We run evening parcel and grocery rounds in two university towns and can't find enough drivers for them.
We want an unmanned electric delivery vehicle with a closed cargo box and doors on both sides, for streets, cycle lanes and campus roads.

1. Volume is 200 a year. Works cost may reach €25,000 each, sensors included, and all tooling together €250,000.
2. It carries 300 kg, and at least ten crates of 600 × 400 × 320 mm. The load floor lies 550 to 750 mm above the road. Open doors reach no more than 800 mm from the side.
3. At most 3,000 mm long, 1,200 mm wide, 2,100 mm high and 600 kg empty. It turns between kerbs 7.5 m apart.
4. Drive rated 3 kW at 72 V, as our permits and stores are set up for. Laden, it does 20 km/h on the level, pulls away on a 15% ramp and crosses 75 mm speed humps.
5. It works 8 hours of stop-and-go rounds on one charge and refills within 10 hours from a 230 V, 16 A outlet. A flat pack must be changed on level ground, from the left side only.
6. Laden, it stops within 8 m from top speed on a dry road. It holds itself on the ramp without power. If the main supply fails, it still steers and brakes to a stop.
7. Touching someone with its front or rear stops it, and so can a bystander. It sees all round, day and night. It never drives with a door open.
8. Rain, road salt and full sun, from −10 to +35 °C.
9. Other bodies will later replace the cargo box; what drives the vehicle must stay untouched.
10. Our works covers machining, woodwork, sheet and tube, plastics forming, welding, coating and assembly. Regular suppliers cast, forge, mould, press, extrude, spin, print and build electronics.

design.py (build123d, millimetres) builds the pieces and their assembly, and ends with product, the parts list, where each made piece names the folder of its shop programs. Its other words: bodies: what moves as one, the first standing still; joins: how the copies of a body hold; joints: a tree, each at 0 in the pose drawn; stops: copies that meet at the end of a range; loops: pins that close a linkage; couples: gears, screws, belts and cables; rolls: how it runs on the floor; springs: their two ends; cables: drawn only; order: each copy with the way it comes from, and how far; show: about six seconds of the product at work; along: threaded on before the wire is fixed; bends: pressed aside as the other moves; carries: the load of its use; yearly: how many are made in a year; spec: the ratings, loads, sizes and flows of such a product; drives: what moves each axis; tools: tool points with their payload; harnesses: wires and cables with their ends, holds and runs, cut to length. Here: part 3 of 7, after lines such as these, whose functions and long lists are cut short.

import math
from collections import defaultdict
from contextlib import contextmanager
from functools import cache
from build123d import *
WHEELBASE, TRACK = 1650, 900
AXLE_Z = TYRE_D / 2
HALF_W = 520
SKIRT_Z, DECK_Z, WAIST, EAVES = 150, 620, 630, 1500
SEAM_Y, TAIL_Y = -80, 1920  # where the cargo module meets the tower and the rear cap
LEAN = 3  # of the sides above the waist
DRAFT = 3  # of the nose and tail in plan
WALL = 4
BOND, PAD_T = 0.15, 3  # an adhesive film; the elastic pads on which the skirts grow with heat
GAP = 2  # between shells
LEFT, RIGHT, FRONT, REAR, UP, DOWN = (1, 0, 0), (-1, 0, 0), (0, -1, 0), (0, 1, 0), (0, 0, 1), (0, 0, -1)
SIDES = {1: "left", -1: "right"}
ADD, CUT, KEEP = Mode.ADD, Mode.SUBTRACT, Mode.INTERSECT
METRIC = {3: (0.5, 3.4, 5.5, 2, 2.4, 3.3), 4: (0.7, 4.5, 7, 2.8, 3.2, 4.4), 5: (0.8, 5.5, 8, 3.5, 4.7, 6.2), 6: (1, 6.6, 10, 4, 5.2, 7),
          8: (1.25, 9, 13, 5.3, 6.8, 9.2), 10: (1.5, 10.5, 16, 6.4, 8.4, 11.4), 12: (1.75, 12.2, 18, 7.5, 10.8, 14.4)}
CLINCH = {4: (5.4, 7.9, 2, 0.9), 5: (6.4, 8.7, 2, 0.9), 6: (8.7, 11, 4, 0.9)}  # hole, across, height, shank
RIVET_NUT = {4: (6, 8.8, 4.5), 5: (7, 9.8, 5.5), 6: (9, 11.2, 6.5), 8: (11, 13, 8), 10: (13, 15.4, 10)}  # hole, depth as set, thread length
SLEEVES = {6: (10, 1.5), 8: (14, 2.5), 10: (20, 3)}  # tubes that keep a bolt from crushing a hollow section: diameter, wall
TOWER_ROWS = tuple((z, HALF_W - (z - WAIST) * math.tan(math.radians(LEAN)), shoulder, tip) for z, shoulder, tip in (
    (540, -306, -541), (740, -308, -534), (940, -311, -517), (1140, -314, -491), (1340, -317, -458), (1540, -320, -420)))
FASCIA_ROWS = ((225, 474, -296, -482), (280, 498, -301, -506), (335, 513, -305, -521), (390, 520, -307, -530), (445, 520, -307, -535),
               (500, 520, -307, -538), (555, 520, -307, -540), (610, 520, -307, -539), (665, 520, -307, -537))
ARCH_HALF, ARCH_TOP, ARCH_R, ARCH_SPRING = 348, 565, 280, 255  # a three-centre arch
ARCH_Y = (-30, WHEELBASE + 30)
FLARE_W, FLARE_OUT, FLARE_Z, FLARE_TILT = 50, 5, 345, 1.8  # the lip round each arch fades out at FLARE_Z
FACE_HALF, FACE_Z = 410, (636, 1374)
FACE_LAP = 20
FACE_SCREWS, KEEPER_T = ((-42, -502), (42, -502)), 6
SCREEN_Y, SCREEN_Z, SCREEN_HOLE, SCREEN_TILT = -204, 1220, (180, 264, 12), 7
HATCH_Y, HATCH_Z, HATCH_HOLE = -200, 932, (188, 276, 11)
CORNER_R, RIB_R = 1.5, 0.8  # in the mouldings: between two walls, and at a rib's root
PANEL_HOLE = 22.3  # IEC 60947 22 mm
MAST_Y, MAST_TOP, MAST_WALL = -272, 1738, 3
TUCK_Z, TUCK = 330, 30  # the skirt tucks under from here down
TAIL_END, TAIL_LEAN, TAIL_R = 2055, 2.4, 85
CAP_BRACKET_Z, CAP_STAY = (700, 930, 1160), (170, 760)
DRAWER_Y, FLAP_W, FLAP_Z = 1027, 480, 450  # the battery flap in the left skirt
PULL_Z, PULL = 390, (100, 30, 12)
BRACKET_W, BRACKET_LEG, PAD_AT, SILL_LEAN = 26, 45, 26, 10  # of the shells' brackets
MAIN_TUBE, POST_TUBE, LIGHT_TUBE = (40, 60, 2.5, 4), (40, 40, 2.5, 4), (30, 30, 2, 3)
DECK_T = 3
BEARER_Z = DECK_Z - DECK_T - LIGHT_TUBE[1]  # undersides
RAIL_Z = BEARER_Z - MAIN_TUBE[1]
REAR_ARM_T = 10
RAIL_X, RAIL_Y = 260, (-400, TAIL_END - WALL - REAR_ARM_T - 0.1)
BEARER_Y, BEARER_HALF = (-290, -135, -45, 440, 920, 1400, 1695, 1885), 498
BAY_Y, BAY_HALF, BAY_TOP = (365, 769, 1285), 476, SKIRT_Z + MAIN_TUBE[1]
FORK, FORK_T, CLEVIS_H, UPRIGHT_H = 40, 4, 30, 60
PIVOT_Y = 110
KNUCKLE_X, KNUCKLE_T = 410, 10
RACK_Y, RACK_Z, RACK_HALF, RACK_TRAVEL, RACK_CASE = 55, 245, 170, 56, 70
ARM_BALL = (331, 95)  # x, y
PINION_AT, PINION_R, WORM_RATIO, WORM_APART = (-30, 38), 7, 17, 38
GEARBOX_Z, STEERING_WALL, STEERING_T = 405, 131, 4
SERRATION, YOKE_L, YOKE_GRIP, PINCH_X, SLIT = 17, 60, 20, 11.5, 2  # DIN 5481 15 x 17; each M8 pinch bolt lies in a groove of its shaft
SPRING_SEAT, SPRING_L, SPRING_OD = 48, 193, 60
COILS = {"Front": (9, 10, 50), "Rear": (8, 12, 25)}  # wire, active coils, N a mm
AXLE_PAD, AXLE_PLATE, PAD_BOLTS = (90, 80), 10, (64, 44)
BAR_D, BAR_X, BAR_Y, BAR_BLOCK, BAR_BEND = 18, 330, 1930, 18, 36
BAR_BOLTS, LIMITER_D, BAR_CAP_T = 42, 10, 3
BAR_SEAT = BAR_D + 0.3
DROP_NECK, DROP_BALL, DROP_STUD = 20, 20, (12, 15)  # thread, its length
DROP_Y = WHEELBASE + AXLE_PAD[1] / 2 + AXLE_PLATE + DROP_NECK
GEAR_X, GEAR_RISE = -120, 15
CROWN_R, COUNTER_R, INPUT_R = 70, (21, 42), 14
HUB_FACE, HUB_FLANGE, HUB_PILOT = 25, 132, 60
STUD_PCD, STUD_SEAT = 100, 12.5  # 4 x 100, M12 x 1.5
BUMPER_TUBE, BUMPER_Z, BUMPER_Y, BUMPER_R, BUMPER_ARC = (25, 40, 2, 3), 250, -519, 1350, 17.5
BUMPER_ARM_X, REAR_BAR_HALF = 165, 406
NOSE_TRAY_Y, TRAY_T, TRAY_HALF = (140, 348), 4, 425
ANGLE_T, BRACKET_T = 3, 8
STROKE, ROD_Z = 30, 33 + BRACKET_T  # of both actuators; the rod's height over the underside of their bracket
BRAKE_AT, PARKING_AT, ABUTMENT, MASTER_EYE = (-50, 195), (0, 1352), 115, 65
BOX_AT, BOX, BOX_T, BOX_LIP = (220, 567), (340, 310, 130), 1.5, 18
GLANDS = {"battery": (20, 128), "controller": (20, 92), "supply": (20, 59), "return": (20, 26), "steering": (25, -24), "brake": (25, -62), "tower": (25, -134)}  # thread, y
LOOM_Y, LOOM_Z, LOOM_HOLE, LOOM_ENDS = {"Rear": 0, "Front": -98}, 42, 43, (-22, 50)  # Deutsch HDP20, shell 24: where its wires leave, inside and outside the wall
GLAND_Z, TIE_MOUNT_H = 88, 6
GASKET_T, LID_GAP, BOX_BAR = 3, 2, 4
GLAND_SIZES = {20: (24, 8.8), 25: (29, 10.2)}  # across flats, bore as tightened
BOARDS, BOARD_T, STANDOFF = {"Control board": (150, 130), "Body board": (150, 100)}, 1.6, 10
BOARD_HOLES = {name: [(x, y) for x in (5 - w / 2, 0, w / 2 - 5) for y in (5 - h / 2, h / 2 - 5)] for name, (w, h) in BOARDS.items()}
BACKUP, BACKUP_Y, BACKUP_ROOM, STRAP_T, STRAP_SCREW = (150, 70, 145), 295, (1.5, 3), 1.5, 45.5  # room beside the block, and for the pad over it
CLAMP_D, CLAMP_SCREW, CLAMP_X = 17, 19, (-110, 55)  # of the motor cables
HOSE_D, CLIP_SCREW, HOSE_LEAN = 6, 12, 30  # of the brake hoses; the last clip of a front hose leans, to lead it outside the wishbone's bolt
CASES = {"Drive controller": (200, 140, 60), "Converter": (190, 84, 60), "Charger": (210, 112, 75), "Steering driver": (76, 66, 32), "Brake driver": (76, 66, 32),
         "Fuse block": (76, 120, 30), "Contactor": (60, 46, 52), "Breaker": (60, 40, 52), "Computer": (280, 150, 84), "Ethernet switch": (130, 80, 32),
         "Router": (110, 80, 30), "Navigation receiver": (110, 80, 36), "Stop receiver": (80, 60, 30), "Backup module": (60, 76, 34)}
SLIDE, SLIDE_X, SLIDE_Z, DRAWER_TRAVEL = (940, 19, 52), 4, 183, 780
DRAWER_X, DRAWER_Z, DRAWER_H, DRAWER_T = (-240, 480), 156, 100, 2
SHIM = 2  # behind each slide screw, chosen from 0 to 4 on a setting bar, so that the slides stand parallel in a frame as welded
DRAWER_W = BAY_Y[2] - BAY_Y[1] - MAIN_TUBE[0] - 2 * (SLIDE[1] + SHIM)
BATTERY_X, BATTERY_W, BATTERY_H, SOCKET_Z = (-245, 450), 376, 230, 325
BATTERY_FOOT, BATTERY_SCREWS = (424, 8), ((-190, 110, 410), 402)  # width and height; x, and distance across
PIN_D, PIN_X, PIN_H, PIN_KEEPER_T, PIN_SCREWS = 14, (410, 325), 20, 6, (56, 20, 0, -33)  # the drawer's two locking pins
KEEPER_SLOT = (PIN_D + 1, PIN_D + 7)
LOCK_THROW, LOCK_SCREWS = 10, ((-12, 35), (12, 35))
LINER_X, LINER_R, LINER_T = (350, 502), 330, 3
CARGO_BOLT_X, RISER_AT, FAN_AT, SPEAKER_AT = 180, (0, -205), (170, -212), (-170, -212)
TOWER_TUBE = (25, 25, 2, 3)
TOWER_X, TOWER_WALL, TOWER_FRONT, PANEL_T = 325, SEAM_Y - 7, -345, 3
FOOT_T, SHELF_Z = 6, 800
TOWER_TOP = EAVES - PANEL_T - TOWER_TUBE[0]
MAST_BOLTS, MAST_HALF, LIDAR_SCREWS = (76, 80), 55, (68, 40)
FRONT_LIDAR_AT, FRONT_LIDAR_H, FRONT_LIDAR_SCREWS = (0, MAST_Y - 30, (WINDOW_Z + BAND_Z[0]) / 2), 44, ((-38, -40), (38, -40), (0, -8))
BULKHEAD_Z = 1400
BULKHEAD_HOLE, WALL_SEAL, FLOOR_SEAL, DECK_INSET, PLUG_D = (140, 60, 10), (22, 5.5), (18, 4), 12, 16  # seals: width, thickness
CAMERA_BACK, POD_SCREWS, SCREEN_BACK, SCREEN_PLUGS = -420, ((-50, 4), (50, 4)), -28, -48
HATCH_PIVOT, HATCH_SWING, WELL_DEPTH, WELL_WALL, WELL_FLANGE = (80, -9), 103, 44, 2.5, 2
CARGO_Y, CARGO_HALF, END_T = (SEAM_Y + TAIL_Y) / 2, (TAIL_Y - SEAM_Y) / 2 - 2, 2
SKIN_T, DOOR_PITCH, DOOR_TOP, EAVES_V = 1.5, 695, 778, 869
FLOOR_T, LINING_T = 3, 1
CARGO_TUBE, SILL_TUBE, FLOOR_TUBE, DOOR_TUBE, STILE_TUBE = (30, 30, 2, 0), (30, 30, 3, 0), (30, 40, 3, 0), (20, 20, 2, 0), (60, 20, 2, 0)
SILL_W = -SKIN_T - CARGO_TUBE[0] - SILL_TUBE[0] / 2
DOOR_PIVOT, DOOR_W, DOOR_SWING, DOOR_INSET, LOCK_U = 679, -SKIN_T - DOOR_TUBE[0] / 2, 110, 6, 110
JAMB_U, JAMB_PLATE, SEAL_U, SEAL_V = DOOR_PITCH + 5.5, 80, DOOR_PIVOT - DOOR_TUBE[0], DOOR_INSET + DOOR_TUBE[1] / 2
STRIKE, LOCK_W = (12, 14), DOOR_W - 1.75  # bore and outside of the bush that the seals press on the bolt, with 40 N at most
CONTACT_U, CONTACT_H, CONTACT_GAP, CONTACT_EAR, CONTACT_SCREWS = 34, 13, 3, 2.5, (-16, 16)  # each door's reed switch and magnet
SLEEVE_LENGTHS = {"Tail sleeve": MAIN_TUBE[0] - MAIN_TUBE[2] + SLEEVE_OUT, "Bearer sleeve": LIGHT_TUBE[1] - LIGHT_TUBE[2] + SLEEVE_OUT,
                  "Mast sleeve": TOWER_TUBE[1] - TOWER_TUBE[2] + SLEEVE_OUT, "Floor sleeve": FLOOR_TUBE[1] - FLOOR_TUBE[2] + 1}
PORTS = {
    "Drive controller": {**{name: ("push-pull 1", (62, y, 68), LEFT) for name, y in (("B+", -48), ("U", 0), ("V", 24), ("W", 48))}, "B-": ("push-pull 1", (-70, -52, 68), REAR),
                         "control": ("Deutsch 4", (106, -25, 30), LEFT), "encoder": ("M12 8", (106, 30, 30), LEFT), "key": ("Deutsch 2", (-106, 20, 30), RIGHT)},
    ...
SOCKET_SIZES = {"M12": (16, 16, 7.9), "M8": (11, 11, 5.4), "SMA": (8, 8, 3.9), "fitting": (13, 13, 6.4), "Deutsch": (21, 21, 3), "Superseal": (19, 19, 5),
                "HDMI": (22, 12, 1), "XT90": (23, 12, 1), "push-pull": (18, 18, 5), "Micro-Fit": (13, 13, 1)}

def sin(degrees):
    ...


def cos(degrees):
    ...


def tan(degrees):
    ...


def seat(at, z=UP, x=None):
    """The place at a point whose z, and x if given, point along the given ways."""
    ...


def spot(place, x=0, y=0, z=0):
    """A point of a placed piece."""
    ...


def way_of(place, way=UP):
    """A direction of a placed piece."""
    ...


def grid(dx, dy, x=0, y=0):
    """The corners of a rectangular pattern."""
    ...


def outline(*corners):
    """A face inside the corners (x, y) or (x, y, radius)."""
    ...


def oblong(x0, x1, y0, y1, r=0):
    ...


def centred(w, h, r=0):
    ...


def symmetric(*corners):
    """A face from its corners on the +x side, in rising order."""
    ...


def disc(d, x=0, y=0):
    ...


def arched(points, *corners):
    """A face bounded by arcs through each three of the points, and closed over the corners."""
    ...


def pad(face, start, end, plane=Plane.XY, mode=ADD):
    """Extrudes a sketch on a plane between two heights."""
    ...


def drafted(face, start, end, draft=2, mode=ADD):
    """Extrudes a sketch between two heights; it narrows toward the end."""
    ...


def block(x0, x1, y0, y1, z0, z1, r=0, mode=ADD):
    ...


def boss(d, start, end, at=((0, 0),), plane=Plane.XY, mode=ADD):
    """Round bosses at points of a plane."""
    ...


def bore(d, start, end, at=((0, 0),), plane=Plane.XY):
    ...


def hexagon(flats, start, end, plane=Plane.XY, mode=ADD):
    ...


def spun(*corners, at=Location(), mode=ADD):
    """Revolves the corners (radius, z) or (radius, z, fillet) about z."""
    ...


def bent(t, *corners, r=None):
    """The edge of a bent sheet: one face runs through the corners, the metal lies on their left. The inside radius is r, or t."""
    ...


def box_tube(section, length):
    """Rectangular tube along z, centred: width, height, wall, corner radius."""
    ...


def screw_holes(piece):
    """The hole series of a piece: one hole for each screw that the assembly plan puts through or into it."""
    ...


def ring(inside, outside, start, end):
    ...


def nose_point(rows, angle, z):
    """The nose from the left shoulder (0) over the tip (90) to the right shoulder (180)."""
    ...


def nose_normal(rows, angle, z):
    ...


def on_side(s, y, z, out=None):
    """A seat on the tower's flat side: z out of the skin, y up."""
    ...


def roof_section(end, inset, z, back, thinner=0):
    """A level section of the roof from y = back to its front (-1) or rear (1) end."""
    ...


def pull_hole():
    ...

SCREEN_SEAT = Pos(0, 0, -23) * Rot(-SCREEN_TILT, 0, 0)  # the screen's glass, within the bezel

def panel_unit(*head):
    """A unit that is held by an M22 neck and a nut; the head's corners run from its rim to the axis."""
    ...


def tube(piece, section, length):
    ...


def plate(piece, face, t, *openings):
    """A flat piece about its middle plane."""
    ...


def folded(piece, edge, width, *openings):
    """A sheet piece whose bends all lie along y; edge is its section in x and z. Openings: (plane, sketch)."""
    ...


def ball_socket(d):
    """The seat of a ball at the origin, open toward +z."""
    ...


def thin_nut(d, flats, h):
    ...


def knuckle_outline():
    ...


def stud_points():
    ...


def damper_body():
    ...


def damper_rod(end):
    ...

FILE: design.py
def make_rear_damper_body():
    return damper_body()


def make_front_damper_rod():
    return damper_rod("Front")


def make_rear_damper_rod():
    return damper_rod("Rear")


def coil(end):
    wire, coils, _ = COILS[end]
    path = Edge.make_helix((SPRING_L - wire) / coils, SPRING_L - wire, (SPRING_OD - wire) / 2, (0, 0, wire / 2))
    with BuildPart() as part:
        sweep(Plane(path @ 0, z_dir=path % 0) * disc(wire), Wire([path.trim(k / coils, (k + 1) / coils) for k in range(coils)]), is_frenet=True)
    return part.part


def make_front_spring():
    return coil("Front")


def make_rear_spring():
    return coil("Rear")


def make_link_plate():
    return plate("Link plate", symmetric((30, -100, 6), (48, -40, 20), (48, 40, 20), (30, 100, 6)), AXLE_PLATE)


def make_damper_plate():
    return plate("Damper plate", outline((-48, -58, 8), (48, -58, 8), (BAR_X - RAIL_X + 18, -16, 8), (BAR_X - RAIL_X + 18, 18, 8), (48, 38, 8), (-48, 38, 8)), AXLE_PLATE)


def make_riser_plate():
    return plate("Riser plate", centred(96, 60, 8), AXLE_PLATE)


def make_stabiliser():
    arm = DROP_Y + DROP_NECK - BAR_Y
    with BuildPart() as part:
        with BuildLine() as path:
            FilletPolyline((-BAR_X, arm), (-BAR_X, 0), (BAR_X, 0), (BAR_X, arm), radius=BAR_BEND)
        sweep(Plane.XZ.offset(-arm) * disc(BAR_D, -BAR_X), path.line)
        bore(DROP_STUD[0], -arm - DROP_STUD[1] - 4, -arm, [(-BAR_X, 0), (BAR_X, 0)], Plane.XZ)
    return part.part


def make_limiter():  # it takes the bolt's preload off the plastic
    return ring(METRIC[6][1], LIMITER_D + 0.08, 0, BAR_BLOCK)


def make_stabiliser_cap():
    return plate("Stabiliser cap", centred(64, 24, 4), BAR_CAP_T)


def make_stabiliser_block():  # two make a bearing
    with BuildPart() as part:
        block(-32, 32, 0, BAR_BLOCK, -12, 12)
        bore(BAR_SEAT, -12, 12)
        screw_holes("Stabiliser block")
    return part.part


def make_drop_link():
    length = RAIL_Z - BAR_BLOCK - AXLE_Z
    with BuildPart() as end:
        spun((0, -13), (15, -13, 3), (15, 7), (0, 7))
        boss(10, 0, length / 2 + 1, plane=Plane.YZ)
        ball_socket(DROP_BALL)
    with BuildPart() as part:
        add([end.part, Pos(length, 0) * Rot(0, 180, 0) * end.part])
    return part.part


def make_drop_link_stud():
    with BuildPart() as part:
        Sphere(DROP_BALL / 2)
        spun((0, 0), (5.5, 0), (5.5, 10), (6.5, 14), (0, 14))
        hexagon(19, 14, DROP_NECK)
        boss(DROP_STUD[0], DROP_NECK, DROP_NECK + DROP_STUD[1])
    return part.part


# ---- Steering gear. The rack's pieces lie about the middle of the rack
PINION_SEAT = (PINION_AT[0], PINION_AT[1] - RACK_Y)
TRACK_ROD_L = math.dist(ARM_BALL, (RACK_HALF, RACK_Y))


def make_rack_housing():
    with BuildPart() as part:
        boss(40, -RACK_CASE, RACK_CASE, plane=Plane.YZ)
        boss(30, RACK_TRAVEL + 18 - RACK_HALF, RACK_HALF - RACK_TRAVEL - 18, plane=Plane.YZ)  # bushes, whose ends are the stops
        boss(46, -28, 48, [PINION_SEAT])
        boss(54, 48, 66, [PINION_SEAT])  # angle sensor
        block(-60, 60, -36, 36, BAY_TOP + 4 - RACK_Z, -15, 8)
        bore(22.1, -RACK_HALF, RACK_HALF, plane=Plane.YZ)
        bore(28, -22, 32, [PINION_SEAT])
        bore(35, 32, 42, [PINION_SEAT])
        bore(SERRATION + 0.2, 42, 70, [PINION_SEAT])
        sockets("Rack housing")
        screw_holes("Rack housing")
    return part.part


def make_rack_bar():
    with BuildPart() as end:
        spun((0, -18), (15, -18), (15, 8), (0, 8))
        ball_socket(22)
    with BuildPart() as part:
        boss(22, 17 - RACK_HALF, RACK_HALF - 17, plane=Plane.YZ)
        block(PINION_SEAT[0] - RACK_TRAVEL - 10, PINION_SEAT[0] + RACK_TRAVEL + 10, -12, PINION_SEAT[1] + PINION_R + 0.1, -12, 12, mode=CUT)  # the teeth's pitch plane
        add([seat((s * RACK_HALF, 0, 0), (s, 0, 0)) * end.part for s in SIDES])
    return part.part


def serrated_end(root, tip):
    """A shaft end with the groove for its pinch bolt; the teeth are drawn as their outer circle."""
    boss(SERRATION, *sorted((root, tip)))
    with Locations((0, 0, tip + math.copysign(YOKE_GRIP / 2, root - tip))):
        Torus(PINCH_X, 4.3, mode=CUT)


def make_steering_pinion():
    with BuildPart() as part:
        boss(12, -21.5, -13.9)
        boss(2 * PINION_R, -13.9, 30)
        serrated_end(30, 90)
    return part.part


def make_pinion_bearing():  # 6001
    return ring(12.04, 28, 0, 8)


def make_upper_pinion_bearing():  # 6003
    return ring(SERRATION + 0.04, 35, 0, 10)


def make_track_rod():
    with BuildPart() as part:
        Sphere(11)
        spun((0, 0), (5, 0), (5, 22), (7, 28), (7, TRACK_ROD_L - 36), (0, TRACK_ROD_L - 36))
    return part.part


def make_rack_bellows():
    folds = [(22 + 5 * (k % 2), RACK_CASE + 4 + 7.5 * k) for k in range(11)]
    inside = [(20, RACK_CASE - 8), (20, RACK_CASE), *folds, (15.2, RACK_HALF - 16), (15.2, RACK_HALF - 6)]
    with BuildPart() as part:
        spun(*inside, *[(r + 1.5, z) for r, z in inside[::-1]])
    return part.part


def make_steering_joint():  # a universal joint whose slit yokes are pinched on to the serrations
    with BuildPart() as yoke:
        spun((0, 0), (15, 0), (15, 23), (10, 26), (17, YOKE_L / 2), (0, YOKE_L / 2))
        block(0, 21, -15, 15, 0, YOKE_GRIP)
        bore(SERRATION, 0, YOKE_GRIP + 1)
        block(0, 22, -SLIT / 2, SLIT / 2, 0, YOKE_GRIP + 1, mode=CUT)
    with BuildPart() as part:
        add([yoke.part, yoke.part.mirror(Plane.XY.offset(YOKE_L / 2))])
        screw_holes("Steering joint")
    return part.part


WORM_PLANE = Plane((WORM_APART, 0, 0), x_dir=LEFT, z_dir=FRONT)


def make_steering_gearbox():
    with BuildPart() as part:
        boss(80, -26, 26)
        boss(36, -42, 50, plane=WORM_PLANE)
        boss(84, 44, 52, plane=WORM_PLANE)
        block(-24, 24, 30, STEERING_WALL - PINION_AT[1], -14, 14)
        block(-48, 48, STEERING_WALL - PINION_AT[1] - 16, STEERING_WALL - PINION_AT[1], -30, 30)
        bore(66, -10.1, 10.1)
        bore(SERRATION + 0.05, -30, 20)
        bore(20, -30.1, 30.1, plane=WORM_PLANE)
        bore(10.05, -39, 60, plane=WORM_PLANE)
        screw_holes("Steering gearbox")
    return part.part


def make_worm_wheel():
    with BuildPart() as part:
        boss(60, -10, 10)
        serrated_end(19, RACK_Z + 110 - GEARBOX_Z)
    return part.part


def make_steering_stator():
    with BuildPart() as part:
        spun((24, 52), (39, 52), (39, 165, 6), (0, 165), (0, 160), (5.03, 160), (5.03, 150), (24, 150), at=WORM_PLANE.location)
        sockets("Steering stator")
    return part.part


def make_steering_rotor():
    with BuildPart() as part:
        for d, start, end in ((10, -38, 159), (15.8, -30, 30), (46, 62, 142)):
            boss(d, start, end, plane=WORM_PLANE)
    return part.part


# ---- Rear axle. Its pieces lie along z, with x toward the rear and y up; gears are drawn to their pitch circles
COUNTER_AT, MOTOR_AT = ((-apart * cos(GEAR_RISE), apart * sin(GEAR_RISE)) for apart in (CROWN_R + COUNTER_R[0], CROWN_R + sum(COUNTER_R) + INPUT_R))
MOTOR_Z = (GEAR_X + 60, GEAR_X + 250)
AXLE_END = TRACK / 2 + 4
TERMINAL_SEAT, TERMINAL_BOX = seat((11, 116, 35), REAR, LEFT), (90, 130, 6)  # the rim of the motor's terminal box
MOTOR_GLANDS = [seat((TERMINAL_SEAT.position.X - TERMINAL_BOX[0] / 2, at[1] + 4, at[2]), RIGHT, REAR) for _, at, *_ in PORTS["Motor housing"].values()]


def make_axle_case():
    with BuildPart() as part:
        boss(60, -AXLE_END, AXLE_END)
        for d, at in ((172, (0, 0)), (116, COUNTER_AT), (80, MOTOR_AT)):
            boss(d, GEAR_X - 60, GEAR_X + 60, [at])
            boss(d + 14, GEAR_X - 6, GEAR_X + 6, [at])  # joint flange
        boss(150, MOTOR_Z[0] - 10, MOTOR_Z[0], [MOTOR_AT])
        boss(14, -92, 92, [(0, GEAR_X + 30)], Plane.XZ)  # breather and drain plug
        for s in SIDES:
            pad(centred(AXLE_PAD[1], AXLE_PAD[1], 4), s * RAIL_X - AXLE_PAD[0] / 2, s * RAIL_X + AXLE_PAD[0] / 2)
            pad(knuckle_outline() & oblong(-80, 34, -60, 60, 12), s * KNUCKLE_X - KNUCKLE_T / 2, s * KNUCKLE_X + KNUCKLE_T / 2)
            bore(52, *sorted((s * (AXLE_END - 24), s * AXLE_END)))
        bore(46, -AXLE_END, AXLE_END)
        for d, seat_d, at in ((152, 68, (0, 0)), (96, 35, COUNTER_AT), (56, 35, MOTOR_AT)):
            bore(d, GEAR_X - 40, GEAR_X + 40, [at])
            bore(seat_d, GEAR_X - 55 + 4 * (seat_d < 40), GEAR_X + 55 - 4 * (seat_d < 40), [at])
        bore(22, GEAR_X, MOTOR_Z[0], [MOTOR_AT])
        screw_holes("Axle case")
    return part.part


def half_shaft(length):
    """About the wheel's middle plane; its inner end carries a side gear of the differential."""
    pilot = HUB_PILOT / 2 - 0.05
    with BuildPart() as part:
        spun((0, 9 - length), (14, 9 - length), (22, 22 - length), (11, 22 - length), (11, -30), (14, -30), (14, -20.1), (12.48, -20.1), (12.48, -4.9), (15, -4.9), (15, 8), (24, 13), (HUB_FLANGE / 2, 13),
             (HUB_FLANGE / 2, HUB_FACE), (pilot, HUB_FACE), (pilot, 39), (pilot - 1, 40), (23, 40), (23, 28), (0, 28))
        bore(STUD_SEAT, 0, 30, stud_points())
    return part.part


def make_left_half_shaft():
    return half_shaft(TRACK / 2 - GEAR_X)


def make_right_half_shaft():
    return half_shaft(TRACK / 2 + GEAR_X)


def make_differential():
    with BuildPart() as part:
        for d, start, end in ((39.96, -54, 54), (50, -39.9, 39.9), (84, -30, 10), (2 * CROWN_R - 0.2, -34, -10)):
            boss(d, start, end)
        boss(70, 10, 30)
        bore(58, -22.1, 22.1)
        bore(22.1, -60, 60)
        boss(12, -32, 32, plane=Plane.YZ)  # cross pin with its two bevel pinions
        for s in SIDES:
            spun((0, 15), (8, 15), (17, 21), (0, 21), at=seat((0, 0, 0), (s, 0, 0)))
    return part.part


def make_countershaft():
    with BuildPart() as part:
        for d, start, end in ((14.96, -50, 50), (20, -39.9, 39.9), (2 * COUNTER_R[0], -36, -8), (2 * COUNTER_R[1] - 0.2, 16, 34)):
            boss(d, start, end)
    return part.part


def make_drive_rotor():
    with BuildPart() as part:
        for d, start, end in ((14.96, GEAR_X - 50, MOTOR_Z[1] + 52), (20, GEAR_X - 39.9, GEAR_X + 39.9), (2 * INPUT_R, GEAR_X + 14, GEAR_X + 36), (80, MOTOR_Z[0] + 40, MOTOR_Z[1] - 50)):
            boss(d, start, end)
        boss(96, MOTOR_Z[1] + 4, MOTOR_Z[1] + 11)  # the brake's friction disc
    return part.part


def make_motor_housing():
    with BuildPart() as part:
        boss(138, *MOTOR_Z)
        for z in range(MOTOR_Z[0], MOTOR_Z[1], 23):
            boss(150, z, z + 6)
        pad(centred(*TERMINAL_BOX), -76, 0, Plane(TERMINAL_SEAT))
        pad(centred(TERMINAL_BOX[0] - 18, TERMINAL_BOX[1] - 32, 4), -32, 0, Plane(TERMINAL_SEAT), CUT)
        for place in MOTOR_GLANDS:
            bore(20, -10, 0, plane=Plane(place))
        bore(128, MOTOR_Z[0], MOTOR_Z[1] - 14)
        bore(35, MOTOR_Z[0], MOTOR_Z[1] - 3)
        bore(20, *MOTOR_Z)
        sockets("Motor housing")
        screw_holes("Motor housing")
    return part.part


def make_terminal_lid():
    return plate("Terminal lid", centred(*TERMINAL_BOX), PANEL_T)


def make_drive_stator():
    with BuildPart() as part:
        add([ring(82, 128, MOTOR_Z[0] + 40, MOTOR_Z[1] - 50), ring(88, 118, MOTOR_Z[0] + 18, MOTOR_Z[1] - 28)])
    return part.part


def make_motor_brake():
    with BuildPart() as part:
        add(ring(20, 116, 0, 46))
        bore(100, 3.8, 11.2)
        pad(Rot(0, 0, 45) * oblong(54, 120, -7, 7, 3), 20, 26)  # hand release, drawn fast
        sockets("Motor brake")
    return part.part


def make_motor_encoder():
    with BuildPart() as part:
        spun((9, 46), (32, 46), (32, 66, 3), (0, 66), (0, 53), (9, 53))
        sockets("Motor encoder")
    return part.part


def make_gear_bearing():  # 6202
    return ring(15, 35, -5.5, 5.5)


def make_differential_bearing():  # 6008
    return ring(40, 68, -7.5, 7.5)


def make_axle_bearing():  # 6205
    return ring(25, 52, -7.5, 7.5)


def make_axle_seal():  # 30 x 52 x 7
    return ring(30, 52, -3.5, 3.5)


# ---- Bumpers. The bar's middle is at the origin, and it bows toward -y
def bowed(face, arc):
    centre = Axis((0, BUMPER_R, 0), UP)
    revolve((Plane.YZ * face).rotate(centre, -arc), centre, 2 * arc)


def make_bumper_bar():
    w, h, wall, r = BUMPER_TUBE
    with BuildPart() as part:
        bowed(centred(w, h, r) - centred(w - 2 * wall, h - 2 * wall, r - wall), BUMPER_ARC)
    return part.part


STRIP_BACK = -BUMPER_TUBE[0] / 2 - 0.1


def strip_section():
    return outline((STRIP_BACK, -22), (STRIP_BACK, 22), (STRIP_BACK - 24, 22, 18), (STRIP_BACK - 24, -22, 18))


def end_cap(s):
    cap = Solid.extrude(Plane.YZ.offset(s * 0.3) * oblong(STRIP_BACK - 24.5, -STRIP_BACK, -22.5, 22.5, 17), (s * 20, 0, 0))
    return cap.fillet(12, cap.faces().sort_by(Axis.X)[-(s > 0)].edges())


def make_touch_strip():
    with BuildPart() as part:
        bowed(strip_section(), BUMPER_ARC + 0.1)
        add([end_cap(s).rotate(Axis((0, BUMPER_R, 0), UP), s * BUMPER_ARC) for s in SIDES])
    return part.part


def make_rear_bumper_bar():  # straight, like the tail
    return tube("Rear bumper bar", BUMPER_TUBE, 2 * REAR_BAR_HALF)


def make_rear_touch_strip():
    with BuildPart() as part:
        pad(strip_section(), -REAR_BAR_HALF - 2, REAR_BAR_HALF + 2, Plane.YZ)
        add([Pos(s * REAR_BAR_HALF, 0) * end_cap(s) for s in SIDES])
    return part.part


BUMPER_SLOPE = math.degrees(math.asin(BUMPER_ARM_X / BUMPER_R))
BUMPER_ROOT = -PIVOT_Y - FORK / 2 - 5
BUMPER_ARM_L = BUMPER_ROOT - BUMPER_Y - BUMPER_R + math.sqrt((BUMPER_R - BUMPER_TUBE[0] / 2) ** 2 - BUMPER_ARM_X ** 2) - 0.15


def make_bumper_arm():
    with BuildPart() as part:
        box_tube(LIGHT_TUBE, 2 * BUMPER_ARM_L + 20)
        split(bisect_by=Plane.XY)
        split(bisect_by=Plane((0, 0, BUMPER_ARM_L), z_dir=(sin(BUMPER_SLOPE), 0, cos(BUMPER_SLOPE))), keep=Keep.BOTTOM)
    return part.part


def make_bumper_foot():
    return plate("Bumper foot", centred(44, 96, 6), 5)


def make_rear_bumper_arm():
    return plate("Rear bumper arm", oblong(-35, 35, BUMPER_Z - BUMPER_TUBE[1] / 2 - RAIL_Z, MAIN_TUBE[1], 4), REAR_ARM_T)


# ---- Bought electrical units
def sockets(piece):
    for kind, at, out, *stud in PORTS[piece].values():
        if kind.startswith("ring"):
            d = int(kind[-1])
            spun((0, -8), (d + 1, -8), (d + 1, 0), (d / 2, 0), (d / 2, 12), (0, 12), at=seat(at, (*stud, UP)[0]))
        else:
            pad(centred(*SOCKET_SIZES.get(kind.split()[0], (18, 18, 1))), -8, 0, Plane(at, x_dir=REAR if out[0] else LEFT, z_dir=out))


def case(piece, fins=False):
    w, d, h = CASES[piece]
    with BuildPart() as part:
        pad(centred(w + 28, d, 4), 0, 3)
        pad(centred(w, d, 4), 3, h)
        if fins:
            extrude([Pos(-5, y, h - 16) * centred(w - 110, 7) for y in range(12 - d // 2, d // 2 - 6, 12)], amount=16, dir=UP, mode=CUT)
        sockets(piece)
        screw_holes(piece)
    return part.part


def make_drive_controller():
    return case("Drive controller", fins=True)


def make_converter():
    return case("Converter", fins=True)


def make_charger():
    return case("Charger", fins=True)


def make_steering_driver():
    return case("Steering driver")


def make_brake_driver():
    return case("Brake driver")


def make_fuse_block():
    return case("Fuse block")


def make_contactor():
    return case("Contactor")


def make_breaker():
    return case("Breaker")


def make_computer():
    return case("Computer", fins=True)


def make_ethernet_switch():
    return case("Ethernet switch")


def make_router():
    return case("Router")


def make_navigation_receiver():
    return case("Navigation receiver")


def make_stop_receiver():
    return case("Stop receiver")


def make_backup_module():
    return case("Backup module")


def make_backup_battery():  # BCI size 14 block
    with BuildPart() as part:
        pad(centred(*BACKUP[:2], 3), 0, BACKUP[2])
        fillet(part.faces().sort_by(Axis.Z)[-1].edges(), 2)
        sockets("Backup battery")
    return part.part

def make_battery():
    with BuildPart() as part:
        pad(symmetric((BATTERY_W / 2, 0), (BATTERY_W / 2, BATTERY_H, 6)), *BATTERY_X, Plane.YZ)
        block(*BATTERY_X, -BATTERY_FOOT[0] / 2, BATTERY_FOOT[0] / 2, 0, BATTERY_FOOT[1], 6)
        for x in (BATTERY_X[0] + 120, BATTERY_X[1] - 120):  # lifting bows
            pad(Pos(0, BATTERY_H) * (symmetric((70, 0), (70, 40, 16)) - symmetric((60, 0), (60, 30, 6))), x - 8, x + 8, Plane.YZ)
        bore(14.4, BATTERY_X[0], BATTERY_X[0] + 26, [(y, SOCKET_Z - DRAWER_Z - DRAWER_T) for y in (-45, 0, 45)], Plane.YZ)
        screw_holes("Battery")
    return part.part


def make_battery_socket():
    with BuildPart() as part:
        pad(centred(170, 64, 5), -11, -3)
        pad(centred(136, 50, 5), -37, 6)
        boss(14, -60, -37, [(x, 0) for x in (-45, 0, 45)])
        sockets("Battery socket")
        screw_holes("Battery socket")
    return part.part


def make_gland(d):
    flats, hole = GLAND_SIZES[d]
    with BuildPart() as part:
        hexagon(flats, 0, 5)
        spun((0, -9), (d / 2, -9), (d / 2, 7), (flats / 2, 7), (flats / 2, 22, 4), (0, 22))
        bore(hole, -10, 23)
    return part.part


def make_gland_nut(d):
    return thin_nut(d, GLAND_SIZES[d][0], 5)


def make_loom_socket():
    r = (LOOM_HOLE - 1) / 2
    with BuildPart() as part:
        spun((0, LOOM_ENDS[0]), (r - 3, LOOM_ENDS[0]), (r - 3, -12), (r, -12), (r, 0), (r + 5, 0), (r + 5, 4), (r - 3, 4), (r - 3, 11), (r - 1, 11), (r - 1, 20), (0, 20))
    return part.part


def make_loom_nut():
    return thin_nut(LOOM_HOLE - 1, 48, 6)


def make_loom_plug():  # its ring catches behind the socket's bayonet studs, which are drawn as a collar
    r = (LOOM_HOLE - 1) / 2
    with BuildPart() as part:
        spun((0, 20), (r - 1, 20), (r - 1, 11), (r - 3, 11), (r - 3, 7), (r + 4, 7), (r + 4, 32, 2), (r - 2, 32), (r - 2, LOOM_ENDS[1], 2), (0, LOOM_ENDS[1]))
    return part.part


def make_standoff():
    return ring(3, 4.2, 0, STANDOFF)


def make_clinch_nut(d):
    hole, across, height, shank_l = CLINCH[d]
    with BuildPart() as part:
        spun((d / 2, -shank_l), (hole / 2, -shank_l), (hole / 2, 0), (across / 2, 0), (across / 2, height), (d / 2, height))
    return part.part


def make_rivet_nut(d):  # without the folded collar, and without a reduced head, which sinks flush
    hole, depth, length = RIVET_NUT[d]
    neck = 0.56 * d
    head = [(neck, 2), (9.5, 2), (9.5, 0)] if d == 10 else [(neck, 0)]
    with BuildPart() as part:
        spun(*head, (hole / 2, 0), (hole / 2, -depth), (d / 2, -depth), (d / 2, length - depth), (neck, length - depth))
    return part.part


def sleeve(piece, d):
    outside, wall = SLEEVES[d]
    return ring(outside - 2 * wall, outside, 0, SLEEVE_LENGTHS[piece])


def make_tail_sleeve():
    return sleeve("Tail sleeve", 8)


def make_bearer_sleeve():
    return sleeve("Bearer sleeve", 8)


def make_mast_sleeve():
    return sleeve("Mast sleeve", 6)


def make_floor_sleeve():
    return sleeve("Floor sleeve", 10)


def make_earth_stud():
    with BuildPart() as part:
        sockets("Earth stud")
    return part.part


def make_terminal_fuse():
    with BuildPart() as part:
        pad(centred(20, 20, 3), 0, 16)
        sockets("Terminal fuse")
        bore(6, 0, 13)
    return part.part


def make_grommet():
    with BuildPart() as part:
        spun((21, -PANEL_T - 2), (26.5, -PANEL_T - 2), (26.5, -PANEL_T), (25, -PANEL_T), (25, 0), (30, 0), (30, 3), (21, 3, 2))
    return part.part


def make_deck_plug():
    r = PLUG_D / 2
    with BuildPart() as part:
        spun((r - 2, -DECK_T - 3), (r - 0.5, -DECK_T - 3), (r + 0.5, -DECK_T - 1), (r + 0.5, -DECK_T), (r, -DECK_T), (r, 0), (r + 3, 0), (r + 3, 2), (0, 2), (0, 0), (r - 2, 0))
    return part.part


def p_clip(piece, d, reach):
    with BuildPart() as part:
        block(-7, 7, 0, reach, 0, 2)
        boss(d + 4, -7, 7, [(0, d / 2 + 2.5)], Plane.YZ)
        bore(d, -7, 7, [(0, d / 2 + 2.5)], Plane.YZ)
        screw_holes(piece)
    return part.part


def make_cable_clamp():
    return p_clip("Cable clamp", CLAMP_D, CLAMP_SCREW + 8)


def make_hose_clip():
    return p_clip("Hose clip", HOSE_D, CLIP_SCREW + 6)


def make_tie_mount():
    with BuildPart() as part:
        pad(centred(20, 14, 2), 0, 1.5)
        pad(symmetric((8, 1.5), (6, TIE_MOUNT_H, 2)) - oblong(-3, 3, 1.5, TIE_MOUNT_H - 2), -2.5, 2.5, Plane.XZ)
    return part.part


def make_fan():  # 80 x 80 x 25, holes 71.5
    with BuildPart() as part:
        pad(centred(80, 80, 4), 0, 25)
        bore(76, 3, 25)
        extrude([Rot(0, 0, a) * symmetric((6, 20, 2), (12, 34, 3)) for a in range(0, 360, 45)], amount=3, dir=UP, mode=CUT)
        boss(4, 3, 20)
        screw_holes("Fan")
    return part.part


def make_fan_rotor():
    with BuildPart() as part:
        boss(34, 4, 23)
        for a in range(0, 360, 60):
            pad(oblong(14, 36, -9, 9), -0.6, 0.6, Plane(Rot(0, 0, a) * Pos(0, 0, 14) * Rot(50, 0, 0)))
        bore(4.1, 4, 20.1)
    return part.part


def make_speaker():
    with BuildPart() as part:
        pad(centred(84, 84, 6), 0, 3)
        spun((0, 3), (37, 3), (20, 22), (26, 22), (26, 36), (0, 36))
        spun((0, 0), (35, 0), (10, 15), (0, 12), mode=CUT)
        screw_holes("Speaker")
    return part.part


def make_bulkhead():
    with BuildPart() as part:
        pad(centred(140, 44, 4), 0, 3)
        pad(centred(108, 32, 4), 0, 18)
        sockets("Bulkhead")
        screw_holes("Bulkhead")
    return part.part


def make_front_lidar():
    with BuildPart() as part:
        block(-50, 50, -62, 40, -FRONT_LIDAR_H / 2, FRONT_LIDAR_H / 2, 8)
        sockets("Front lidar")
        screw_holes("Front lidar")
    return part.part


def make_charge_inlet():
    return panel_unit((30, 0), (30, 4), (26, 4), (26, 26), (22, 26), (22, 8), (0, 8))


def make_lock_case():
    with BuildPart() as part:
        block(-14, 14, -9, 20, -44, 0, 2)
        block(-20, 20, 15, 44, -3, 0, 3)
        bore(8.1, -20, 0)
        bore(13, -32 - LOCK_THROW, -20)
        sockets("Lock case")
        screw_holes("Lock case")
    return part.part


def make_lock_bolt():
    with BuildPart() as part:
        spun((0, -32), (6.4, -32), (6.4, -20), (4, -20), (4, 14), (0, 14))
        pad(outline((3, 14), (-5, 14), (-5, 1.5)), -5, 5, Plane.YZ, CUT)  # the ramp that a closing door meets
    return part.part


def make_strike_bush():
    inside, outside = STRIKE[0] / 2, STRIKE[1] / 2 + 0.04
    with BuildPart() as part:
        spun((inside, -5), (outside - 0.5, -5), (outside, -4), (outside, 0), (9, 0), (8, 1), (inside, 1))
    return part.part


def contact(piece, y0, y1, h):
    """One half of a door contact: a block between two ears."""
    with BuildPart() as part:
        pad(centred(2 * CONTACT_SCREWS[1] + 12, CONTACT_H, 3), 0, CONTACT_EAR)
        block(-10, 10, y0, y1, 0, h)
        if piece in PORTS:
            sockets(piece)
        screw_holes(piece)
    return part.part


LINING_W, MAGNET_T = DOOR_W - DOOR_TUBE[0] / 2 - LINING_T, 7


def make_door_switch():
    return contact("Door switch", SILL_W - LINING_W + MAGNET_T + CONTACT_GAP, 10, CONTACT_H)


def make_door_magnet():
    return contact("Door magnet", -CONTACT_H / 2, CONTACT_H / 2, MAGNET_T)


def make_pin_lock():
    with BuildPart() as part:
        block(-16, 16, -PIN_H, 16, -46, 0)
        block(-38, 38, -PIN_H, 5 - PIN_H, -52, -11)
        bore(PIN_D + 0.1, -22, 0)
        bore(20.2, -32 - LOCK_THROW, -22)
        bore(8.2, -46, -32)
        sockets("Pin lock")
        screw_holes("Pin lock")
    return part.part


def make_locking_pin():  # pulled by its knob and given a quarter turn, it stays drawn; without the notch that it rests in
    r = PIN_D / 2
    with BuildPart() as part:
        spun((0, -60), (12, -60, 2), (12, -54), (6, -51), (6, -47), (4, -47), (4, -32), (10, -32), (10, -22), (r, -22), (r, LOCK_THROW - 3), (r - 2, LOCK_THROW), (0, LOCK_THROW))
    return part.part


def bare_board(piece):
    with BuildPart() as part:
        pad(centred(*BOARDS[piece]), 0, BOARD_T)
        bore(3.2, 0, BOARD_T, BOARD_HOLES[piece])
    return part.part


def make_control_board():
    return bare_board("Control board")


def make_body_board():
    return bare_board("Body board")


# ---- Brake actuators. The rod runs along x from the case's front face
ACTUATOR_FEET = grid(110, 66, -70)


def actuator(piece):
    with BuildPart() as part:
        block(-140, 0, -24, 24, BRACKET_T - ROD_Z, 25, 4)
        block(-135, -5, -41, 41, BRACKET_T - ROD_Z, BRACKET_T + 5 - ROD_Z, 4)
        boss(44, -140, -12, [(0, 45)], Plane.YZ)  # motor
        bore(16.1, -60, 0, plane=Plane.YZ)
        bore(26.2, -70, STROKE - 60, plane=Plane.YZ)
        sockets(piece)
        screw_holes(piece)
    return part.part


def rod_eye(x, reach):
    block(*sorted((x - reach, x + math.copysign(9, reach))), -8, 8, -4, 4, 3)
    bore(6.1, -5, 5, [(x, 0)])


def actuator_rod():
    with BuildPart() as part:
        boss(16, -60, 8, plane=Plane.YZ)
        boss(26, -70, -60, plane=Plane.YZ)
        rod_eye(22, 18)
    return part.part


def make_brake_actuator():
    return actuator("Brake actuator")


def make_parking_actuator():
    return actuator("Parking actuator")


def make_brake_actuator_rod():
    return actuator_rod()


def make_parking_actuator_rod():
    return actuator_rod()


def make_master_cylinder():
    with BuildPart() as part:
        pad(centred(84, 38, 14), 0, 12, Plane.YZ)
        boss(34, 0, 118, plane=Plane.YZ)
        block(25, 105, -24, 24, 26, 70, 8)  # reservoir
        boss(16, 10, 26, [(45, 0), (88, 0)])
        boss(38, 70, 82, [(65, 0)])
        bore(19.1, 6, 76 + STROKE, plane=Plane.YZ)
        bore(10.2, 0, 6, plane=Plane.YZ)
        sockets("Master cylinder")
        screw_holes("Master cylinder")
    return part.part


def make_master_piston():
    eye = MASTER_EYE - ABUTMENT - BRACKET_T
    with BuildPart() as part:
        boss(19, 6, 76, plane=Plane.YZ)
        boss(10, eye + 14, 6, plane=Plane.YZ)
        rod_eye(eye, -18)
    return part.part


def make_brake_link():
    return plate("Brake link", centred(MASTER_EYE - 22 + 20, 20, 9), 4)


def actuator_bracket(piece, width, *holes):
    edge = bent(BRACKET_T, (-138, 0), (ABUTMENT + BRACKET_T, 0), (ABUTMENT + BRACKET_T, ROD_Z + 24), r=1.5 * BRACKET_T)
    return folded(piece, edge, width, *[(Plane.YZ.offset(ABUTMENT + BRACKET_T / 2), hole) for hole in holes])


def make_brake_bracket():
    return actuator_bracket("Brake bracket", 96, disc(22, 0, ROD_Z))


def make_parking_bracket():
    return actuator_bracket("Parking bracket", 130)


def make_equaliser():
    return plate("Equaliser", centred(22, 64, 8), 4, disc(6, 0, -22), disc(6, 0, 22))


# ---- Trays, electrical box and battery drawer
def make_nose_tray():
    return plate("Nose tray", oblong(-188, 188, *NOSE_TRAY_Y, 10), TRAY_T)


def make_electrical_tray():
    return plate("Electrical tray", oblong(-TRAY_HALF, TRAY_HALF, BAY_Y[0] + 25, BAY_Y[1] - 29, 10), TRAY_T)


def make_belly_plate():
    return plate("Belly plate", oblong(-BAY_HALF, BAY_HALF, BAY_Y[0] - 18, BAY_Y[2] + 18, 10), 2)


def make_socket_plate():
    return plate("Socket plate", centred(BAY_Y[2] - BAY_Y[1] + 26, 90, 6), 3, centred(138, 52, 5))


def make_battery_frame():
    return plate("Battery frame", centred(BACKUP[0] + 25, 2 * STRAP_SCREW + 11, 4), PANEL_T, centred(*[size + 2 * BACKUP_ROOM[0] for size in BACKUP[:2]], 2))


def make_battery_strap():  # across the middle of the block, away from its terminals
    half, top, end = BACKUP[1] / 2 + BACKUP_ROOM[0], BACKUP[2] + BACKUP_ROOM[1], STRAP_SCREW + 5.5
    return folded("Battery strap", bent(STRAP_T, (-end, PANEL_T), (-half, PANEL_T), (-half, top), (half, top), (half, PANEL_T), (end, PANEL_T)), 40)


def make_battery_pad():  # squeezed by a quarter
    with BuildPart() as part:
        pad(centred(56, 40), -4, 0)
    return part.part


def make_busbar():
    return plate("Busbar", centred(18, 72, 4), 3, disc(6.6, 0, -26), disc(6.6, 0, 26))


def pan(w, d, h, t, lip=0):
    """A floor with four walls, each with a lip turned outward."""
    for plane, across, along in ((Plane.XZ, w, d), (Plane.YZ, d, w)):
        half = [(across / 2, 0), (across / 2, h - t), (across / 2 + lip, h - t)]
        pad(bent(t, *[(-x, z) for x, z in half[::-1]], *half), 2.5 * t - along / 2, along / 2 - 2.5 * t, plane)


CONTROL_BOARD = seat((-15, -68, 0), UP, REAR)  # within the box
LID_SCREWS = grid(BOX[0] + 22, 200) + grid(220, BOX[1] + 22)


def make_electrical_box():
    with BuildPart() as part:
        pan(*BOX, BOX_T, BOX_LIP)
        for d, y in GLANDS.values():
            bore(d + 0.3, -BOX[0], 0, [(y, GLAND_Z)], Plane.YZ)
        bore(LOOM_HOLE, -BOX[0], 0, [(y, LOOM_Z) for y in LOOM_Y.values()], Plane.YZ)
        bore(4.2, 0, BOX_T, [tuple(spot(CONTROL_BOARD, *p))[:2] for p in BOARD_HOLES["Control board"]])
        bore(CLINCH[4][0], BOX[2] - 3, BOX[2], LID_SCREWS)
        screw_holes("Electrical box")
    return part.part


BOX_NOTCH = 2.5 * BOX_T


def make_box_corner_bar():  # welded into each open corner
    with BuildPart() as part:
        pad(centred(BOX_BAR, BOX_BAR), 0, BOX[2] - BOX_T)
    return part.part


def make_box_corner_lip():
    side = BOX_LIP + BOX_NOTCH
    return plate("Box corner lip", outline((0, 0), (side, 0), (side, side, 16), (0, side)), BOX_T)


def make_lid_spacer():
    return ring(4.3, 8, 0, LID_GAP)


def lid_outline():
    return centred(BOX[0] + 2 * BOX_LIP, BOX[1] + 2 * BOX_LIP, 16)


def make_box_lid():
    return plate("Box lid", lid_outline(), BOX_T)


def make_box_gasket():
    return plate("Box gasket", lid_outline(), GASKET_T, centred(BOX[0] - 6, BOX[1] - 6, 6), *[disc(7.9, *p) for p in LID_SCREWS])


def make_slide_channel():
    length, t, h = SLIDE
    with BuildPart() as part:
        pad(centred(length, h), 0, t - 3)
        pad(centred(length, h - 6), 3, t - 6, mode=CUT)
        pad(centred(length, h - 14), 3, t, mode=CUT)
        for y in (-16, 10):  # stops
            block(-length / 2, 10 - length / 2, y, y + 6, 3, 7)
            block(DRAWER_TRAVEL + 20 - length / 2, length / 2, y, y + 6, 3, 7)
        screw_holes("Slide channel")
    return part.part


SLIDE_SCREWS = [x - SLIDE_X for x in (-426, -150, 150, 334, 426)]


def make_slide_runner():  # with the slide's middle member
    length, t, h = SLIDE
    with BuildPart() as part:
        pad(centred(length, h - 6.2), 7.5, t - 6.1)
        pad(centred(length, h - 15), 7.5, t)
        block(10 - length / 2, 20 - length / 2, -16, 16, 3.1, 7.5)
        block(-length / 2, length / 2, -9, 9, 3, 7.5, mode=CUT)
        bore(13, 0, t, [(x, 0) for x in SLIDE_SCREWS])
        screw_holes("Slide runner")
    return part.part


def make_slide_shim():
    with BuildPart() as part:
        pad(centred(35, 35, 3) - oblong(-3.5, 3.5, -30, 3.5, 3.4), 0, SHIM)
    return part.part


def make_drawer():
    half = DRAWER_W / 2
    with BuildPart() as part:
        pad(bent(DRAWER_T, (-half, DRAWER_H), (-half, 0), (half, 0), (half, DRAWER_H)), DRAWER_X[0], DRAWER_X[1] - 5, Plane.YZ)
        pad(bent(DRAWER_T, (0, 0), (DRAWER_X[1], 0), (DRAWER_X[1], DRAWER_H)), 5 - half, half - 5, Plane.XZ)
        screw_holes("Drawer")
    return part.part


def make_drawer_front():
    out = HALF_W - WALL - BOND - DRAWER_T - DRAWER_X[1]
    return folded("Drawer front", bent(DRAWER_T, (out, FLAP_Z - 12), (out, TUCK_Z), (0, TUCK_Z), (0, DRAWER_Z + 50)), 400, (Plane.YZ.offset(out), Pos(0, PULL_Z) * pull_hole()))


def angle_bracket(piece, foot, leg, width, lean=0):
    return folded(piece, bent(ANGLE_T, (leg * sin(lean), leg * cos(lean)), (0, 0), (foot, 0)), width)


def make_pin_keeper():
    return plate("Pin keeper", centred(60, 34, 4), PIN_KEEPER_T, centred(*KEEPER_SLOT, PIN_D / 2))


def make_skirt_bracket():
    return angle_bracket("Skirt bracket", 42, BRACKET_LEG, BRACKET_W)


def make_sill_bracket():
    return angle_bracket("Sill bracket", 58, BRACKET_LEG, BRACKET_W, -SILL_LEAN)


def skirt_pad(lower, upper):
    """It lies on a bracket's leg, and is so thick at its two edges."""
    with BuildPart() as part:
        pad(outline((0, -BRACKET_W / 2), (0, BRACKET_W / 2), (-upper, BRACKET_W / 2), (-lower, -BRACKET_W / 2)), -19, 19)
    return part.part


def make_skirt_pad():
    return skirt_pad(PAD_T, PAD_T)


def make_arch_pad():  # it fills the hollow behind the arch's lip
    heights = (BEARER_Z + (LIGHT_TUBE[1] - s * BRACKET_W) / 2 for s in SIDES)
    return skirt_pad(*[PAD_T + (z - FLARE_Z) * tan(FLARE_TILT) - (z - ARCH_TOP - 12) * 10 / (FLARE_W - 2) for z in heights])


def make_fascia_bracket():
    return angle_bracket("Fascia bracket", 42, BRACKET_LEG, BRACKET_W, DRAFT)


def make_shell_bracket():
    return angle_bracket("Shell bracket", 42, BRACKET_LEG, BRACKET_W, DRAFT)


CAP_STAY_L = TAIL_END - (CAP_STAY[1] - WAIST) * tan(TAIL_LEAN) - WALL - PAD_T - TAIL_Y


def make_cap_stay():
    h = CAP_STAY_L - ANGLE_T
    return folded("Cap stay", bent(ANGLE_T, (-BRACKET_LEG, h - BRACKET_LEG * tan(TAIL_LEAN)), (0, h), (0, 0), (42, 0)), BRACKET_W)


FASCIA_STAY_Y = nose_point(FASCIA_ROWS, 90, RAIL_Z).Y + WALL + 2 * BOND


def make_fascia_stay():
    return angle_bracket("Fascia stay", RAIL_Y[0] + 46 - FASCIA_STAY_Y, 46, 50)


def make_arch_liner():
    side, knee = BAY_Y[0] - MAIN_TUBE[0] / 2 - ARCH_Y[0], (LINER_R + LINER_T) * tan(22.5)
    far, half = LINER_R + LINER_T - side - knee, (LINER_X[1] - LINER_X[0]) / 2
    edge = bent(LINER_T, (side, SKIRT_Z + 5), (side, BEARER_Z), (far, BEARER_Z), (far - (knee + 8) * cos(45), BEARER_Z - (knee + 8) * sin(45)), r=LINER_R)
    return folded("Arch liner", edge, 2 * half, *[(Plane.YZ.offset(side), outline((s * half, 230), (s * half, SKIRT_Z), (s * (half - 20), SKIRT_Z))) for s in SIDES])


def nose_outline(depth, back, z=DECK_Z):
    """The plan of the tower at a height, at a depth under its skin, back to a y."""
    points = [tuple(nose_point(TOWER_ROWS, 7.5 * k, z) - nose_normal(TOWER_ROWS, 7.5 * k, z) * depth)[:2] for k in range(24, -1, -1)]
    half = points[-1][0] + (back - points[-1][1]) * tan(DRAFT)
    return arched(points, (half, back), (-half, back))


def make_deck():  # it runs on into the nose as the tower's floor
    face = symmetric((500, BEARER_Y[1]), (500, TAIL_END - 10, 70)) + nose_outline(DECK_INSET, SEAM_Y)
    return plate("Deck", face, DECK_T, disc(50, *RISER_AT), disc(74, *FAN_AT), disc(70, *SPEAKER_AT), *[disc(PLUG_D, *p) for p in FACE_SCREWS],
                 *[disc(26, s * CARGO_BOLT_X, y) for s in SIDES for y in CARGO_BOLT_Y])


def make_floor_seal():  # from the deck's edge to the shells and to the face's carrier
    (w, t), carrier = FLOOR_SEAL, oblong(-FACE_HALF - FACE_LAP, FACE_HALF + FACE_LAP, -600, BEARER_Y[0])
    with BuildPart() as part:
        pad(nose_outline(WALL - 1.2, TOWER_WALL), 0, t)
        pad(nose_outline(WALL + w, SEAM_Y), 0, t, mode=CUT)
        pad(carrier - nose_outline(2 * WALL - 1.2, SEAM_Y), 0, t, mode=CUT)
    return part.part


# ---- Tower frame
def make_tower_foot():
    return plate("Tower foot", oblong(-22, 22, BEARER_Y[0] - 16, TOWER_WALL, 4), FOOT_T)


def make_rear_tower_post():
    return tube("Rear tower post", TOWER_TUBE, TOWER_TOP - DECK_Z - FOOT_T)


def make_front_tower_post():
    return tube("Front tower post", TOWER_TUBE, TOWER_TOP - DECK_Z - FOOT_T)


def make_tower_rail():
    return tube("Tower rail", TOWER_TUBE, TOWER_WALL - TOWER_FRONT)


def make_mast_cross():
    return tube("Mast cross", TOWER_TUBE, 2 * TOWER_X - TOWER_TUBE[0])


def make_tower_cross():
    return tube("Tower cross", TOWER_TUBE, 2 * TOWER_X - TOWER_TUBE[0])


def half_width(z):
    return HALF_W - (z - WAIST) * tan(LEAN)


BODY_BOARD_Z = 1100


def make_tower_wall():
    face = symmetric(*[(half_width(z) - WALL - 3, z, 3) for z in (DECK_Z + 1, EAVES - PANEL_T - 1)])
    return plate("Tower wall", face, PANEL_T, Pos(0, BULKHEAD_Z) * centred(104, 30, 4), *[disc(4.2, x, BODY_BOARD_Z + z) for x, z in BOARD_HOLES["Body board"]])


def wall_seal(outside, inside):
    """A closed frame, squeezed between the tower's wall and the cargo module's."""
    with BuildPart() as part:
        pad(outside - inside, -WALL_SEAL[1], 0)
    return part.part


def make_wall_seal():
    return wall_seal(*[symmetric(*[(half_width(z) - WALL - inset, z) for z in (DECK_Z + inset, EAVES - PANEL_T - inset)]) for inset in (-0.3, WALL_SEAL[0])])


def make_bulkhead_seal():
    w, h, r = BULKHEAD_HOLE
    return wall_seal(*[centred(w + 2 * grow, h + 2 * grow, r + grow) for grow in (2 + WALL_SEAL[0], 2)])


def make_camera_bracket():
    return angle_bracket("Camera bracket", MAST_Y - (MAST_BOLTS[1] - TOWER_TUBE[0]) / 2 - CAMERA_BACK, 70, 44)


SCREEN_PLACE = on_side(-1, SCREEN_Y, SCREEN_Z) * SCREEN_SEAT
SCREEN_SKEW = math.degrees(math.asin(way_of(SCREEN_PLACE).Y))


def make_screen_bracket():
    return angle_bracket("Screen bracket", 125, 90, 100, SCREEN_SKEW)


def make_shelf():
    half = TOWER_X - TOWER_TUBE[0] / 2
    return folded("Shelf", bent(PANEL_T, (half, -36), (half, 0), (-half, 0), (-half, -36)), 174)


def roof_outline(end):
    face = Face(roof_section(end, -0.5, 0, SEAM_Y + end * GAP / 2))
    return face.fillet_2d(2, face.vertices().sort_by(Axis.Y, reverse=end < 0)[:2])  # the two corners at the seam


def make_tower_ceiling():
    vents = [Pos(s * x, -392) * centred(44, 8, 3.9) for s in SIDES for x in (70, 125, 180)]
    return plate("Tower ceiling", roof_outline(-1), PANEL_T, disc(50, 0, MAST_Y), *vents, *[Pos(0, -62) * vent for vent in vents])


def make_mast_bracket():  # its foot is notched for the grommet, and for the driver of the lidar's screws
    h, (x, y), web = MAST_TOP - MAST_WALL - PANEL_T - EAVES, MAST_BOLTS, MAST_HALF - PANEL_T
    return folded("Mast bracket", bent(PANEL_T, (18, h), (web, h), (web, PANEL_T), (18, PANEL_T)), 104,
                  (Plane.XY, oblong(0, 41, -27, 27, 4)), *[(Plane.XY, disc(CLINCH[6][0], x / 2, e * y / 2)) for e in SIDES])


def make_lidar_bridge():
    half = MAST_HALF - PANEL_T
    return folded("Lidar bridge", bent(PANEL_T, (-half, 45), (-half, 0), (half, 0), (half, 45)), 56)


def make_hatch():
    w, h, r = HATCH_HOLE
    return plate("Hatch", centred(w - 6, h - 6, r - 3), SKIN_T)


def make_hatch_hinge():
    return folded("Hatch hinge", bent(SKIN_T, (-116.5, 14), (-116.5, 0), (116.5, 0), (116.5, 14)), 14, *[(Plane.YZ.offset(s * 116), disc(4.2, 0, -HATCH_PIVOT[1] - SKIN_T)) for s in SIDES])


def charge_well_blank():
    w, h, r = HATCH_HOLE
    u, top = HATCH_PIVOT[0], -WALL - BOND

    def level(z):
        return part.faces().filter_by(Plane.XY).filter_by_position(Axis.Z, z - 0.1, z + 0.1)[0]
    with BuildPart() as part:
        drafted(centred(w + 8, h + 6, r + 3), top, -WELL_DEPTH - WELL_WALL)
        fillet(level(-WELL_DEPTH - WELL_WALL).edges(), CORNER_R + WELL_WALL)
        pad(centred(w + 18, h + 16, r + 8), top - WELL_FLANGE, top)
        fillet(level(top - WELL_FLANGE).inner_wires().edges(), CORNER_R)
        drafted(centred(w + 3, h + 1, r), -WALL, -WELL_DEPTH, mode=CUT)
        fillet(level(-WELL_DEPTH).edges(), CORNER_R)
        for s in SIDES:
            drafted(Pos(0, s * 118.5) * oblong(u - 28, u + 5.1, -1.5, 1.5), -WELL_DEPTH, top, 0.7)  # pivot ribs
        fillet(level(-WELL_DEPTH).inner_wires().edges(), RIB_R)
        bore(PANEL_HOLE, -60, 0, [(0, 20)])
        bore(10.3, -60, 0, [(-70, 0)])
    return part.part


def make_charge_well():
    with BuildPart() as part:
        add(charge_well_blank())
        bore(3.9, -HATCH_HOLE[1], HATCH_HOLE[1], [HATCH_PIVOT], Plane.XZ)
    return part.part


def make_hatch_pin():
    with BuildPart() as part:
        boss(4, 0, 32)
    return part.part


def make_push_latch():
    with BuildPart() as part:
        spun((0, -8), (5, -8), (5, 0), (8, 0), (8, 28), (4, 28), (4, 36), (6, 36), (6, WELL_DEPTH - SKIN_T - 1), (0, WELL_DEPTH - SKIN_T - 1))
    return part.part


def make_latch_nut():
    return thin_nut(10, 16, 5)


def make_latch_plate():
    with BuildPart() as part:
        boss(18, 0, 1)
    return part.part


# ---- Cargo module
def mitred(piece, section, half):
    """A cross tube between the two leaning walls."""
    with BuildPart() as part:
        box_tube(section, 2 * half + 10)
        for s in SIDES:
            split(bisect_by=Plane((0, 0, s * half), z_dir=(0, sin(LEAN), s * cos(LEAN))), keep=Keep.BOTTOM)
        screw_holes(piece)
    return part.part


FLOOR_MID, BOW_MID = DECK_Z + FLOOR_TUBE[1] / 2, EAVES - SKIN_T - CARGO_TUBE[1] / 2
FLOOR_HALF, BOW_HALF = half_width(FLOOR_MID) + (SILL_W - SILL_TUBE[0] / 2) / cos(LEAN), half_width(BOW_MID) - (SKIN_T + CARGO_TUBE[0]) / cos(LEAN)
DOOR_RAIL_U = (4 + STILE_TUBE[0], SEAL_U - DOOR_TUBE[0] / 2)


def make_floor_cross():
    return mitred("Floor cross", FLOOR_TUBE, FLOOR_HALF)


def make_roof_bow():
    return mitred("Roof bow", CARGO_TUBE, BOW_HALF)


def make_cargo_sill():
    return tube("Cargo sill", SILL_TUBE, 2 * CARGO_HALF)


def make_head_rail():
    return tube("Head rail", SILL_TUBE, 2 * CARGO_HALF)


def make_cant_rail():
    return tube("Cant rail", CARGO_TUBE, 2 * CARGO_HALF)
